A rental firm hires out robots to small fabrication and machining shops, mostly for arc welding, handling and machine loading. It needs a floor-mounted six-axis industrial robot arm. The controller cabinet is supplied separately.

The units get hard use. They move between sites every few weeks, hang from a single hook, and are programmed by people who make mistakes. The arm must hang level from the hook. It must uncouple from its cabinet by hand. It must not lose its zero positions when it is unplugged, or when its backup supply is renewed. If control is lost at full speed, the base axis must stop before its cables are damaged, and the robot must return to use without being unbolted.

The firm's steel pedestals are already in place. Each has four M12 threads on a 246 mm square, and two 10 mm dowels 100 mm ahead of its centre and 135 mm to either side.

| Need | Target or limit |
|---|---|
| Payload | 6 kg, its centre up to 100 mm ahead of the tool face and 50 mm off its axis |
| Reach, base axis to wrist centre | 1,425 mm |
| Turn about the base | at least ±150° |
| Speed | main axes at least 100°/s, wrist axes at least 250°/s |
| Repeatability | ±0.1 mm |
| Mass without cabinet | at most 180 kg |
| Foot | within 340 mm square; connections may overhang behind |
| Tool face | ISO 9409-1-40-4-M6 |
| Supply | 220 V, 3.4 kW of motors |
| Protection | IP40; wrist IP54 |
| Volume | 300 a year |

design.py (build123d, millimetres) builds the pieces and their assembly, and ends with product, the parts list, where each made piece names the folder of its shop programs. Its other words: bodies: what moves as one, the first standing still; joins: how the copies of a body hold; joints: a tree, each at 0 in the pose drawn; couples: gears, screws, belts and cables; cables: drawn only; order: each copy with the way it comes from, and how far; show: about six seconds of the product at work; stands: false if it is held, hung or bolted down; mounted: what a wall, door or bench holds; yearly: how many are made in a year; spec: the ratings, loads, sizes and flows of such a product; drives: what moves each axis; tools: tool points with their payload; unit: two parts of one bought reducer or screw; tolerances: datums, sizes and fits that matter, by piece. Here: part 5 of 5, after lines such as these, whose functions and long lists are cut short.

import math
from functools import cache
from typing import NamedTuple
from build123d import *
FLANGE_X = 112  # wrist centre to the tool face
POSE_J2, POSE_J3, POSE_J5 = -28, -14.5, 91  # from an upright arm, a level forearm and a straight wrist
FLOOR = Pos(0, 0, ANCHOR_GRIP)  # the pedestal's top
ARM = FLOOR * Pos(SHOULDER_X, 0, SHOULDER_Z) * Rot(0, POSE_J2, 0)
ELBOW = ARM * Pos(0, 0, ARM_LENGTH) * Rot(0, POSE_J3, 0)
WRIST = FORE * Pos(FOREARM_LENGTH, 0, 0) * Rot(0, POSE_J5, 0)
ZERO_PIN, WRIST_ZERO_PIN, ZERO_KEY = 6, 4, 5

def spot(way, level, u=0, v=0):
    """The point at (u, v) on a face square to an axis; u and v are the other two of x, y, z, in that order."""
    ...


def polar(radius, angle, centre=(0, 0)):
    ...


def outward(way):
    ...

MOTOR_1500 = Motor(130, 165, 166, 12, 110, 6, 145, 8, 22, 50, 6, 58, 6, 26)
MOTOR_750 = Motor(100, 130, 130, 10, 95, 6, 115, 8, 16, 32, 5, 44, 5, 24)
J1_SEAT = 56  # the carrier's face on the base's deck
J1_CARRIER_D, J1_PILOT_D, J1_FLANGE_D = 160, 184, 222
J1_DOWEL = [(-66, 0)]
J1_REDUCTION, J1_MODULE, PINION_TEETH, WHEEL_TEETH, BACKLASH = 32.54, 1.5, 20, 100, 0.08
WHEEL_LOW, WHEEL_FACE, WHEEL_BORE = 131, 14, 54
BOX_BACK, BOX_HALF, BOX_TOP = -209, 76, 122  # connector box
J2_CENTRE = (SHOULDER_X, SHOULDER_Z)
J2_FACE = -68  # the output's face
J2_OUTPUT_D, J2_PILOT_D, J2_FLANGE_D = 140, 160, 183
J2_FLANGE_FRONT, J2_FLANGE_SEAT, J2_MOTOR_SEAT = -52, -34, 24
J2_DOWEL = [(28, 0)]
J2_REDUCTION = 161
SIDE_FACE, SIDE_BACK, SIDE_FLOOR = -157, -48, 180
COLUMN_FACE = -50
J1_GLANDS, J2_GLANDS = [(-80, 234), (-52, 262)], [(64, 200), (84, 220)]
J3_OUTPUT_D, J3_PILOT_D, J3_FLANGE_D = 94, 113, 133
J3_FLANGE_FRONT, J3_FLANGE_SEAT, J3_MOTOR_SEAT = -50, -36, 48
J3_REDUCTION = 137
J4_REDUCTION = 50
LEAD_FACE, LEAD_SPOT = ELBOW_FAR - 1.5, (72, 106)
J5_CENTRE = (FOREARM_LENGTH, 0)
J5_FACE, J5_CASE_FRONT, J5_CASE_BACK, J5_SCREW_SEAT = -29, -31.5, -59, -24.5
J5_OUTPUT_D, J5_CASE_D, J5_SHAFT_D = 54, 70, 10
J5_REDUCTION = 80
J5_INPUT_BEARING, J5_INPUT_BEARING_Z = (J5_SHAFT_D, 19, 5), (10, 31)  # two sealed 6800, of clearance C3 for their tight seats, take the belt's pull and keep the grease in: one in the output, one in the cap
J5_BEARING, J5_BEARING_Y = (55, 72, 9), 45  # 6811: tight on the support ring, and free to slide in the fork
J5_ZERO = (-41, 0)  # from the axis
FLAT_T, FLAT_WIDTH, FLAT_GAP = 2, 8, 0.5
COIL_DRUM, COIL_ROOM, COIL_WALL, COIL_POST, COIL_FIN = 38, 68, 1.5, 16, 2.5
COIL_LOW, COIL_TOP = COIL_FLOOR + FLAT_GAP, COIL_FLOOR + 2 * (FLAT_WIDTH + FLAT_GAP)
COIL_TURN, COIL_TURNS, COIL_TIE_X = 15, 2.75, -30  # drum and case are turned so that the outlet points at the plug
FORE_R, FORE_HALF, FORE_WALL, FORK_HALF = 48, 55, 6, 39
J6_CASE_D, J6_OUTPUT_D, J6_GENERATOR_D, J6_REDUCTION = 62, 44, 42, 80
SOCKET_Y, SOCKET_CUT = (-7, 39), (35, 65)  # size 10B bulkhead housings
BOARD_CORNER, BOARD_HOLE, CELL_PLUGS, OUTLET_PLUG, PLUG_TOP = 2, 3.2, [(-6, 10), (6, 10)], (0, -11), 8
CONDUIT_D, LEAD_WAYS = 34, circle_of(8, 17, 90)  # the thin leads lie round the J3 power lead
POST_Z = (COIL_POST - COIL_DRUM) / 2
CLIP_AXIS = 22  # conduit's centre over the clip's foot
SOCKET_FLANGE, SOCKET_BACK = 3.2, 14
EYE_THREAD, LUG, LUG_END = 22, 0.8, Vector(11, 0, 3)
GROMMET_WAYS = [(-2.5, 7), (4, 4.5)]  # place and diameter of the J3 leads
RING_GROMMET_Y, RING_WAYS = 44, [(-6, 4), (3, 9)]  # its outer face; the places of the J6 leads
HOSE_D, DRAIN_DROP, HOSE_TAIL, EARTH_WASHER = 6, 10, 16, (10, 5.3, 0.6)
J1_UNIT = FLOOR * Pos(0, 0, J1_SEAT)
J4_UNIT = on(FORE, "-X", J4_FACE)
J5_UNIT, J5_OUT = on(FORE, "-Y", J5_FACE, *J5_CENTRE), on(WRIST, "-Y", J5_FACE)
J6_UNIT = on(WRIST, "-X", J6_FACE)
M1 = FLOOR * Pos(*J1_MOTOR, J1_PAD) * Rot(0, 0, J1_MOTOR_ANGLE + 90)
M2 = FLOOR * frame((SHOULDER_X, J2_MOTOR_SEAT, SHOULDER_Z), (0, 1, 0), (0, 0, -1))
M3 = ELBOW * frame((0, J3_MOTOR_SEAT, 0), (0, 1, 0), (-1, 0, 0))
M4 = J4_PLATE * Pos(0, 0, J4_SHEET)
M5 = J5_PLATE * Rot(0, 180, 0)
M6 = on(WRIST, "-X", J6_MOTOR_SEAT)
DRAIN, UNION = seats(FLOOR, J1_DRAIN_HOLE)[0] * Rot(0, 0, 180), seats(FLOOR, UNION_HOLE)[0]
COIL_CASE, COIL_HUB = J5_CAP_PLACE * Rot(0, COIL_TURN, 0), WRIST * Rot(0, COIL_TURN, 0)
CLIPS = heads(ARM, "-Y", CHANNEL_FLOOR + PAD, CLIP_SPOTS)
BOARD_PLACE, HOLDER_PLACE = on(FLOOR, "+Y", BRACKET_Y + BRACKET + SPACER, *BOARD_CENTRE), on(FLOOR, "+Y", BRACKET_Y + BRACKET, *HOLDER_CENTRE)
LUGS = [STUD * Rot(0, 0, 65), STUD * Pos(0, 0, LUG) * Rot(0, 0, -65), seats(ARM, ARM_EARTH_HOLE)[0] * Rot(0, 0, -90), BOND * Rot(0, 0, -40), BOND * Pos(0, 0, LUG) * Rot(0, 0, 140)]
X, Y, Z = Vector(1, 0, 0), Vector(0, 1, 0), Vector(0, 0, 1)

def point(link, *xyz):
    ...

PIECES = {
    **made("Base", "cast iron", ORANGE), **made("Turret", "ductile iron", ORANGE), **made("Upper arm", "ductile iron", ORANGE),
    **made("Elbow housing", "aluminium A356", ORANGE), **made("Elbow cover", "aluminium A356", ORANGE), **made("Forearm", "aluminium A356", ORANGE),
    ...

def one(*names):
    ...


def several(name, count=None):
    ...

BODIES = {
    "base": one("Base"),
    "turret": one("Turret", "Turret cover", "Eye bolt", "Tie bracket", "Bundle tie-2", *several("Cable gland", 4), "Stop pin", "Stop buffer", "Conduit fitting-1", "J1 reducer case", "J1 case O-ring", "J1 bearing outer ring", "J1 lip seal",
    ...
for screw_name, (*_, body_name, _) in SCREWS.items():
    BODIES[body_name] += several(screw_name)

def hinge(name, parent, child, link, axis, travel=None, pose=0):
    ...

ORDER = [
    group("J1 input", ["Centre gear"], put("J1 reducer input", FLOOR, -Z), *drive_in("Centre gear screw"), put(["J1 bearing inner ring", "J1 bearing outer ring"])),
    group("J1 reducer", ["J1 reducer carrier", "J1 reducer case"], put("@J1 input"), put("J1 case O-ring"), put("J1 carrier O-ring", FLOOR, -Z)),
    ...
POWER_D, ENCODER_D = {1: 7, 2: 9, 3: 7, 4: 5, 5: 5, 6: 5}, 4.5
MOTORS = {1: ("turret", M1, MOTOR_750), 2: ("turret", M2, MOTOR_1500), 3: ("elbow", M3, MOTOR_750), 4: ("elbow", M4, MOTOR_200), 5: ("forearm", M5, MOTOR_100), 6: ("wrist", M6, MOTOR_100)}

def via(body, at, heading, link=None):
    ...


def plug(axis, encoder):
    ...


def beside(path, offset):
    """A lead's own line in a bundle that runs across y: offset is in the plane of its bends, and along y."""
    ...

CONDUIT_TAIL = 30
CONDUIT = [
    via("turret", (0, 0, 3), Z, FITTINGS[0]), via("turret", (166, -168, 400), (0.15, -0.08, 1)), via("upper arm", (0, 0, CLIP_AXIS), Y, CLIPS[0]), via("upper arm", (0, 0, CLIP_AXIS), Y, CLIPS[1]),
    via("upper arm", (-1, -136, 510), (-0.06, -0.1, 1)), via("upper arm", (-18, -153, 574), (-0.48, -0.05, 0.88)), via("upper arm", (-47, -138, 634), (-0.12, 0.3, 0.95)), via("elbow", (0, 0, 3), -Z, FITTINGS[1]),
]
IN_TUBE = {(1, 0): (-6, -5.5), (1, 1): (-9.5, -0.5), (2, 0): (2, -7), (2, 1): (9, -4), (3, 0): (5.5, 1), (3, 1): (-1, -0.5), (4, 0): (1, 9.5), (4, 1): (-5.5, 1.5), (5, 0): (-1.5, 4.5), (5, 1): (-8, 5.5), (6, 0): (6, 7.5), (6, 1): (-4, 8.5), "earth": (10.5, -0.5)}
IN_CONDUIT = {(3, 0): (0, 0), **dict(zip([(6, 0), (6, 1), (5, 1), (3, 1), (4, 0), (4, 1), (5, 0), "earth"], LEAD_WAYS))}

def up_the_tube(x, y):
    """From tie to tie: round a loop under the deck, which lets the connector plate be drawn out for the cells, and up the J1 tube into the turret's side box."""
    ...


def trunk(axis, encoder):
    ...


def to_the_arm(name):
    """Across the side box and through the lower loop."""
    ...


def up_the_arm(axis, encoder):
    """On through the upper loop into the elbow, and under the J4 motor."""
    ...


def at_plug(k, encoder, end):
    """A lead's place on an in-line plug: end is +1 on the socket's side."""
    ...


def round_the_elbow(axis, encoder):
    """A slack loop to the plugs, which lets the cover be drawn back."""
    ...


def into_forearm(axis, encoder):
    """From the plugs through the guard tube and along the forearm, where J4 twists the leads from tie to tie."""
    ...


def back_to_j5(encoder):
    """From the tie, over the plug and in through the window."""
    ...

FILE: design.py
def coil(encoder):
    """A flat lead of the J6 motor: from its plug to the case, in a spiral to the drum, and down through the support ring; it is folded where it leaves its plane"""
    y = COIL_LOW + FLAT_WIDTH / 2 + (1 - encoder) * (FLAT_WIDTH + FLAT_GAP)
    outer, inner, sweep = (COIL_ROOM - FLAT_T) / 2, (COIL_DRUM + FLAT_T) / 2, 360 * COIL_TURNS + 90 - POSE_J5
    even = (FLAT_T + 0.2) * COIL_TURNS
    radius = lambda share: outer - even * share - (outer - inner - even) * share ** 4
    on_spiral = lambda share: Vector(polar(radius(share), sweep * share - 90)[0], y, polar(radius(share), sweep * share - 90)[1])
    spiral = [via("forearm", on_spiral(k / 22), on_spiral(k / 22 + 0.001) - on_spiral(k / 22), COIL_CASE) for k in range(1, 22)]
    (x, z), fin = RING_WAYS[encoder], (COIL_POST + FLAT_T) / 2
    dive = via("wrist", (6.5, 54, 9.5), (-0.45, -0.9, 0.05), COIL_HUB) if encoder else via("wrist", (1, 66, 11), (-0.85, -0.5, 0), COIL_HUB)
    return [at_plug(2, encoder, 1), *[via("forearm", (u, y, -outer), X, COIL_CASE) for u in (COIL_TIE_X - 3, 0)], *spiral,
            via("wrist", (0, y, -inner), X, COIL_HUB), *[via("wrist", (fin, y, v), Z, COIL_HUB) for v in (POST_Z, 2)], dive, *[via("wrist", (x, RING_GROMMET_Y - v, z), -Y, COIL_HUB) for v in (0, 6)], plug(6, encoder)]


def branch(axis, encoder):
    if axis == 1:
        x, z = J1_GLANDS[encoder]
        last = [via("turret", (-60, -6, 283), (-0.5, 0.25, 0.85))] if encoder else []
        return [via("turret", (x / 2 - 4, -108 + 6 * encoder, (z + 210) / 2), (-1, 0, 0.5 * encoder + 0.3)), via("turret", (x, SIDE_BACK - 12, z), Y), via("turret", (x, SIDE_BACK + 25, z), Y), *last]
    if axis == 2:
        out = via("turret", (88, 128, 290), (0.2, 0.6, 0.8)) if encoder else via("turret", (100, 92, 300), (0.35, 0.15, 1))
        x, z = J2_GLANDS[encoder]
        return [via("turret", (x / 2 + 1 + 3 * encoder, -111 - 7 * encoder, z / 2 + 104), X), via("turret", (x, SIDE_BACK - 33, z), Y), via("turret", (x, COLUMN_FACE + 14, z), Y),
                via("turret", (x + 6, 45, z + 18), (0.15, 1, 0.5)), out]
    if axis == 3:
        x, z = LEAD_SPOT[0] + GROMMET_WAYS[encoder][0], LEAD_SPOT[1]
        out = via("elbow", (-25, 145, 90), (-0.7, 0.45, -0.55)) if encoder else via("elbow", (-25, 98, 88), (-0.85, 0, -0.5))
        return [*up_the_arm(axis, encoder), via("elbow", (8 - 8 * encoder, -14, 122), Y), via("elbow", (44, 14 + 6 * encoder, z), (1, 0.25, -0.2)), via("elbow", (x, 48, z), Y),
                via("elbow", (x, 80 + 10 * encoder, z), Y), via("elbow", (x - 24, 103 + 8 * encoder, z), (-1, 0.1, 0)), out]
    if axis == 4:
        turn_up = via("elbow", (6, 12, 134), (-0.8, 0.1, 0.6)) if encoder else via("elbow", (20, -2, 128), (-0.3, 0, 1))
        return [*up_the_arm(axis, encoder), via("elbow", (29, -24 + 8 * encoder, 108 + 4 * encoder), (-0.2, 1, 0.1 + 0.2 * encoder)), turn_up]
    return [*up_the_arm(axis, encoder), *round_the_elbow(axis, encoder)]


def leads(axis, encoder):
    """The runs of one cable, from plug to plug."""
    first = [*trunk(axis, encoder), *branch(axis, encoder)]
    if axis == 5:
        return [first, [*into_forearm(axis, encoder), *back_to_j5(encoder), plug(axis, encoder)]]
    if axis == 6:
        return [first, [*into_forearm(axis, encoder), at_plug(2, encoder, -1)]]
    return [[*first, plug(axis, encoder)]]


def lead(d, finish, *through):
    return {"d": d, "finish": finish, "through": list(through)}


SOCKET_X = BOX_BACK + SOCKET_BACK
CABLES = [
    lead(CONDUIT_D, "black plastic", *CONDUIT[:3], via("upper arm", (0, CONDUIT_TAIL, CLIP_AXIS), Y, CLIPS[0])),
    lead(CONDUIT_D, "black plastic", via("upper arm", (0, -CONDUIT_TAIL, CLIP_AXIS), Y, CLIPS[1]), *CONDUIT[3:]),
    *[lead(ENCODER_D if encoder else POWER_D[axis], "black rubber", *run) for axis in MOTORS for encoder in (0, 1) for run in leads(axis, encoder)],
    *[lead(FLAT_T, "white plastic", *coil(encoder)) for encoder in (0, 1)],
    lead(4, "grey rubber", via("base", (*OUTLET_PLUG, PLUG_TOP), Z, BOARD_PLACE), via("base", (SOCKET_X, SOCKET_Y[0] - 12, 92), -X)),
    *[lead(2, "red rubber", via("base", (x + math.copysign(8, x), -10, 15), Z, HOLDER_PLACE), via("base", (x * 1.6, -20, 25), (-x / 20, -1, 0), HOLDER_PLACE), via("base", (x, y, PLUG_TOP), -Z, BOARD_PLACE)) for x, y in CELL_PLUGS],
    lead(3, "green rubber", via("base", (SOCKET_X, SOCKET_Y[1], 76), X), via("base", (SOCKET_X + 16, 10, 80), -Y), via("base", (SOCKET_X + 4, -28, 85), (-1, -0.6, 0)), via("base", LUG_END, -X, LUGS[0])),
    lead(3, "green rubber", via("base", LUG_END, X, LUGS[1]), via("base", (SOCKET_X + 8, -26, 36), (1, 0.4, 0)), via("base", (SOCKET_X + 28, -10, 70), (0, 0.3, 1)), via("base", (SOCKET_X + 24, 16, 102), Y),
         via("base", (SOCKET_X + 38, 32, 96), (0.5, -0.2, -0.8)), via("base", LUG_END, -X, LUGS[3])),
    lead(3, "green rubber", via("base", LUG_END, X, LUGS[4]), via("base", (-155, -26, 53), (0.1, -0.85, -0.5)), *up_the_tube(*IN_TUBE["earth"]), *to_the_arm("earth"),
         *beside([via("upper arm", (0, CONDUIT_TAIL + 5, CLIP_AXIS), Y, CLIPS[0])], IN_CONDUIT["earth"]), via("upper arm", LUG_END, -X, LUGS[2])),
    lead(HOSE_D, "white plastic", via("base", (0, HOSE_TAIL, DRAIN_DROP), Y, DRAIN), via("base", (0, 0, -HOSE_TAIL - 4), Z, UNION)),  # J1's grease hose
]


def located(way, level, *bores, rim=-3, position=0.05):
    """A joint face and its register are the datums; bores are (diameter, centre, depth), the register first. The face lies `rim` outside the register."""
    inward = lambda depth: level - outward(way) * depth
    (d, (u, v), depth), *_ = bores
    return {"datums": [list(spot(way, level, u, v + d / 2 + rim)), list(spot(way, inward(depth), u, v))],
            "features": [{"at": list(spot(way, inward(depth), *centre)), "d": d, "size": "H7", "position": position} for d, centre, depth in bores]}


TOLERANCES = {  # seats that share an axis are finished in one clamping
    "Base": located("+Z", J1_SEAT, (J1_CARRIER_D, (0, 0), -2), (8, J1_DOWEL[0], 4)),
    "Turret": located("-Y", J2_FLANGE_SEAT, (J2_PILOT_D, J2_CENTRE, 10), (MOTOR_1500.pilot, J2_CENTRE, J2_MOTOR_SEAT - J2_FLANGE_SEAT - 5), rim=3, position=0.03),
    "Upper arm": located("+Y", J2_FACE, (J2_OUTPUT_D, (0, 0), -2), (8, J2_DOWEL[0], 4)),
    "Elbow housing": located("-Y", J3_FLANGE_SEAT, (J3_PILOT_D, (0, 0), 10), (MOTOR_750.pilot, (0, 0), J3_MOTOR_SEAT - J3_FLANGE_SEAT - 5), rim=3, position=0.03),
    "Forearm": located("-Y", -FORE_HALF, (J5_CASE_D, J5_CENTRE, 8), (J5_BEARING[1], J5_CENTRE, J5_BEARING_Y + FORE_HALF + 4), rim=3, position=0.03),
    "J5 cap": located("+Y", J5_CASE_BACK, (J5_CASE_D, (0, 0), -2), (J5_INPUT_BEARING[1], (0, 0), 3.5), position=0.03),
    "Wrist body": located("-Y", J5_FACE, (J5_OUTPUT_D, (0, 0), -1), (WRIST_ZERO_PIN, J5_ZERO, -4)),
}

product = {
    "name": "Six-axis industrial robot arm",
    "yearly": 300,
    "pieces": PIECES,
    "bodies": BODIES,
    "joins": [[*one(a, b), kind] for a, b, kind in (
        ("Cable tube", "Base", "press"), ("J1 lip seal", "Turret", "press"), ("J1 bearing inner ring", "Centre gear", "press"), ("Stop peg", "Base", "press"),
        ("J5 bearing inner ring", "Support ring", "press"), ("Flange dowel", "Tool flange", "press"), ("Backup cell-1", "Cell holder", "snap"), ("Backup cell-2", "Cell holder", "snap"),
        ("Dowel-1", "Base", "press"), ("Dowel-2", "Upper arm", "press"), ("Dowel-3", "Upper arm", "press"), ("Forearm dowel", "J4 flange", "press"), ("Zero hole plug", "Forearm", "press"),
        ("Stop buffer", "Stop pin", "press"), ("Lead grommet", "Elbow housing", "press"), ("Ring grommet", "Support ring", "press"), ("Tube bush-1", "Cable tube", "press"), ("Tube bush-2", "Cable tube", "press"),
        ("J5 input inner ring-1", "J5 input shaft", "press"), ("J5 input inner ring-2", "J5 input shaft", "press"), ("Bundle tie-1", "Battery bracket", "tie"), ("Bundle tie-2", "Tie bracket", "tie"),
        ("Lead tie-1", "Tie saddle-1", "tie"), ("Lead tie-2", "Tie saddle-2", "tie"), ("Coil tie-1", "Coil case", "tie"), ("Coil tie-2", "Coil drum", "tie"))],
    "joints": [  # every range is the controller's; only J1, whose cables would wind up, has a stop beyond it
        hinge("J1", "base", "turret", J1_UNIT, Z, (-170, 170)),
        hinge("J2", "turret", "upper arm", ARM, Y, (-85, 155), POSE_J2),
        hinge("J3", "upper arm", "elbow", ELBOW, Y, (-95, 75), POSE_J3),
        hinge("J4", "elbow", "forearm", J4_UNIT, -Z, (-210, 210)),
        hinge("J5", "forearm", "wrist", WRIST, Y, (-130, 130), POSE_J5),
        hinge("J6", "wrist", "flange", J6_UNIT, -Z, (-360, 360)),
        hinge("J1 input", "turret", "J1 input", FLOOR * Pos(0, 0, WHEEL_LOW), Z), hinge("J1 rotor", "turret", "J1 rotor", M1, Z),
        hinge("J2 rotor", "turret", "J2 rotor", M2, Z), hinge("J3 rotor", "elbow", "J3 rotor", M3, Z),
        hinge("J4 input", "elbow", "J4 input", J4_UNIT, -Z), hinge("J4 rotor", "elbow", "J4 rotor", M4, -Z),
        hinge("J5 input", "forearm", "J5 input", J5_UNIT, -Z), hinge("J5 rotor", "forearm", "J5 rotor", M5, Z),
        hinge("J6 rotor", "wrist", "J6 rotor", M6, -Z),
    ],
    "couples": [
        {"follows": "J1 input", "drive": "J1", "ratio": -J1_REDUCTION, "between": one("J1 reducer input", "J1 reducer carrier"), "unit": True},
        {"follows": "J1 rotor", "drive": "J1 input", "ratio": -WHEEL_TEETH / PINION_TEETH, "between": one("Pinion", "Centre gear")},
        {"follows": "J2 rotor", "drive": "J2", "ratio": J2_REDUCTION, "between": one("J2 input gear", "J2 reducer output"), "unit": True},
        {"follows": "J3 rotor", "drive": "J3", "ratio": -J3_REDUCTION, "between": one("J3 input gear", "J3 reducer output"), "unit": True},
        {"follows": "J4 input", "drive": "J4", "ratio": -J4_REDUCTION, "between": one("J4 wave generator", "J4 reducer output"), "unit": True},
        {"follows": "J4 rotor", "drive": "J4 input", "between": one("J4 motor pulley", "J4 pulley"), "belt": "J4 belt-1"},
        {"follows": "J5 input", "drive": "J5", "ratio": -J5_REDUCTION, "between": one("J5 wave generator", "J5 reducer output"), "unit": True},
        {"follows": "J5 rotor", "drive": "J5 input", "between": one("J5 motor pulley", "J5 pulley"), "belt": "J5 belt-1"},
        {"follows": "J6 rotor", "drive": "J6", "ratio": -J6_REDUCTION, "between": one("J6 wave generator", "J6 reducer output"), "unit": True},
    ],
    # Rated torques are the motors' after the gearing's losses; at J2 and J3 that is up to 3 % over the reducer's life rating, which the duty stays far under
    "drives": [{"joint": joint, "by": [f"Motor {watts} W-{k}", f"Rotor {watts} W-{k}"], "rated": rated, "peak": peak, "speed": speed, "brake": True} for joint, watts, k, rated, peak, speed in (
        ("J1", 750, 1, 313, 930, 140), ("J2", 1500, 1, 602, 1500, 120), ("J3", 750, 2, 253, 610, 140), ("J4", 200, 1, 39, 98, 300), ("J5", 100, 1, 22, 51, 300), ("J6", 100, 2, 10, 28, 360))],
    "tools": [{"on": "Tool flange-1", "at": point(WRIST, FLANGE_X, 0, 0), "payload_kg": 6}],
    "cables": CABLES,
    "order": ORDER,
    "show": [
        {"move": {"J1": -50, "J2": 48, "J3": 22, "J5": -28}, "seconds": 1.6},
        {"move": {"J1": -20, "J2": 62, "J3": 12, "J4": 35, "J5": -32, "J6": 90}, "seconds": 1.2},
        {"move": {"J1": 45, "J2": 62, "J3": 12, "J4": -35, "J5": -32, "J6": -280}, "seconds": 1.8, "steady": True},
        {"move": {"J1": 0, "J2": 0, "J3": 0, "J4": 0, "J5": 0, "J6": 0}, "seconds": 1.6},
    ],
    "stands": False,
    "mounted": one("Base") + several("Anchor screw"),
    "tolerances": TOLERANCES,
    "spec": {"grams": 151000, "volts": 220, "watts": 3400, "ip": 40, "mates": [["Tool flange-1", "PCD 40"]]},
}
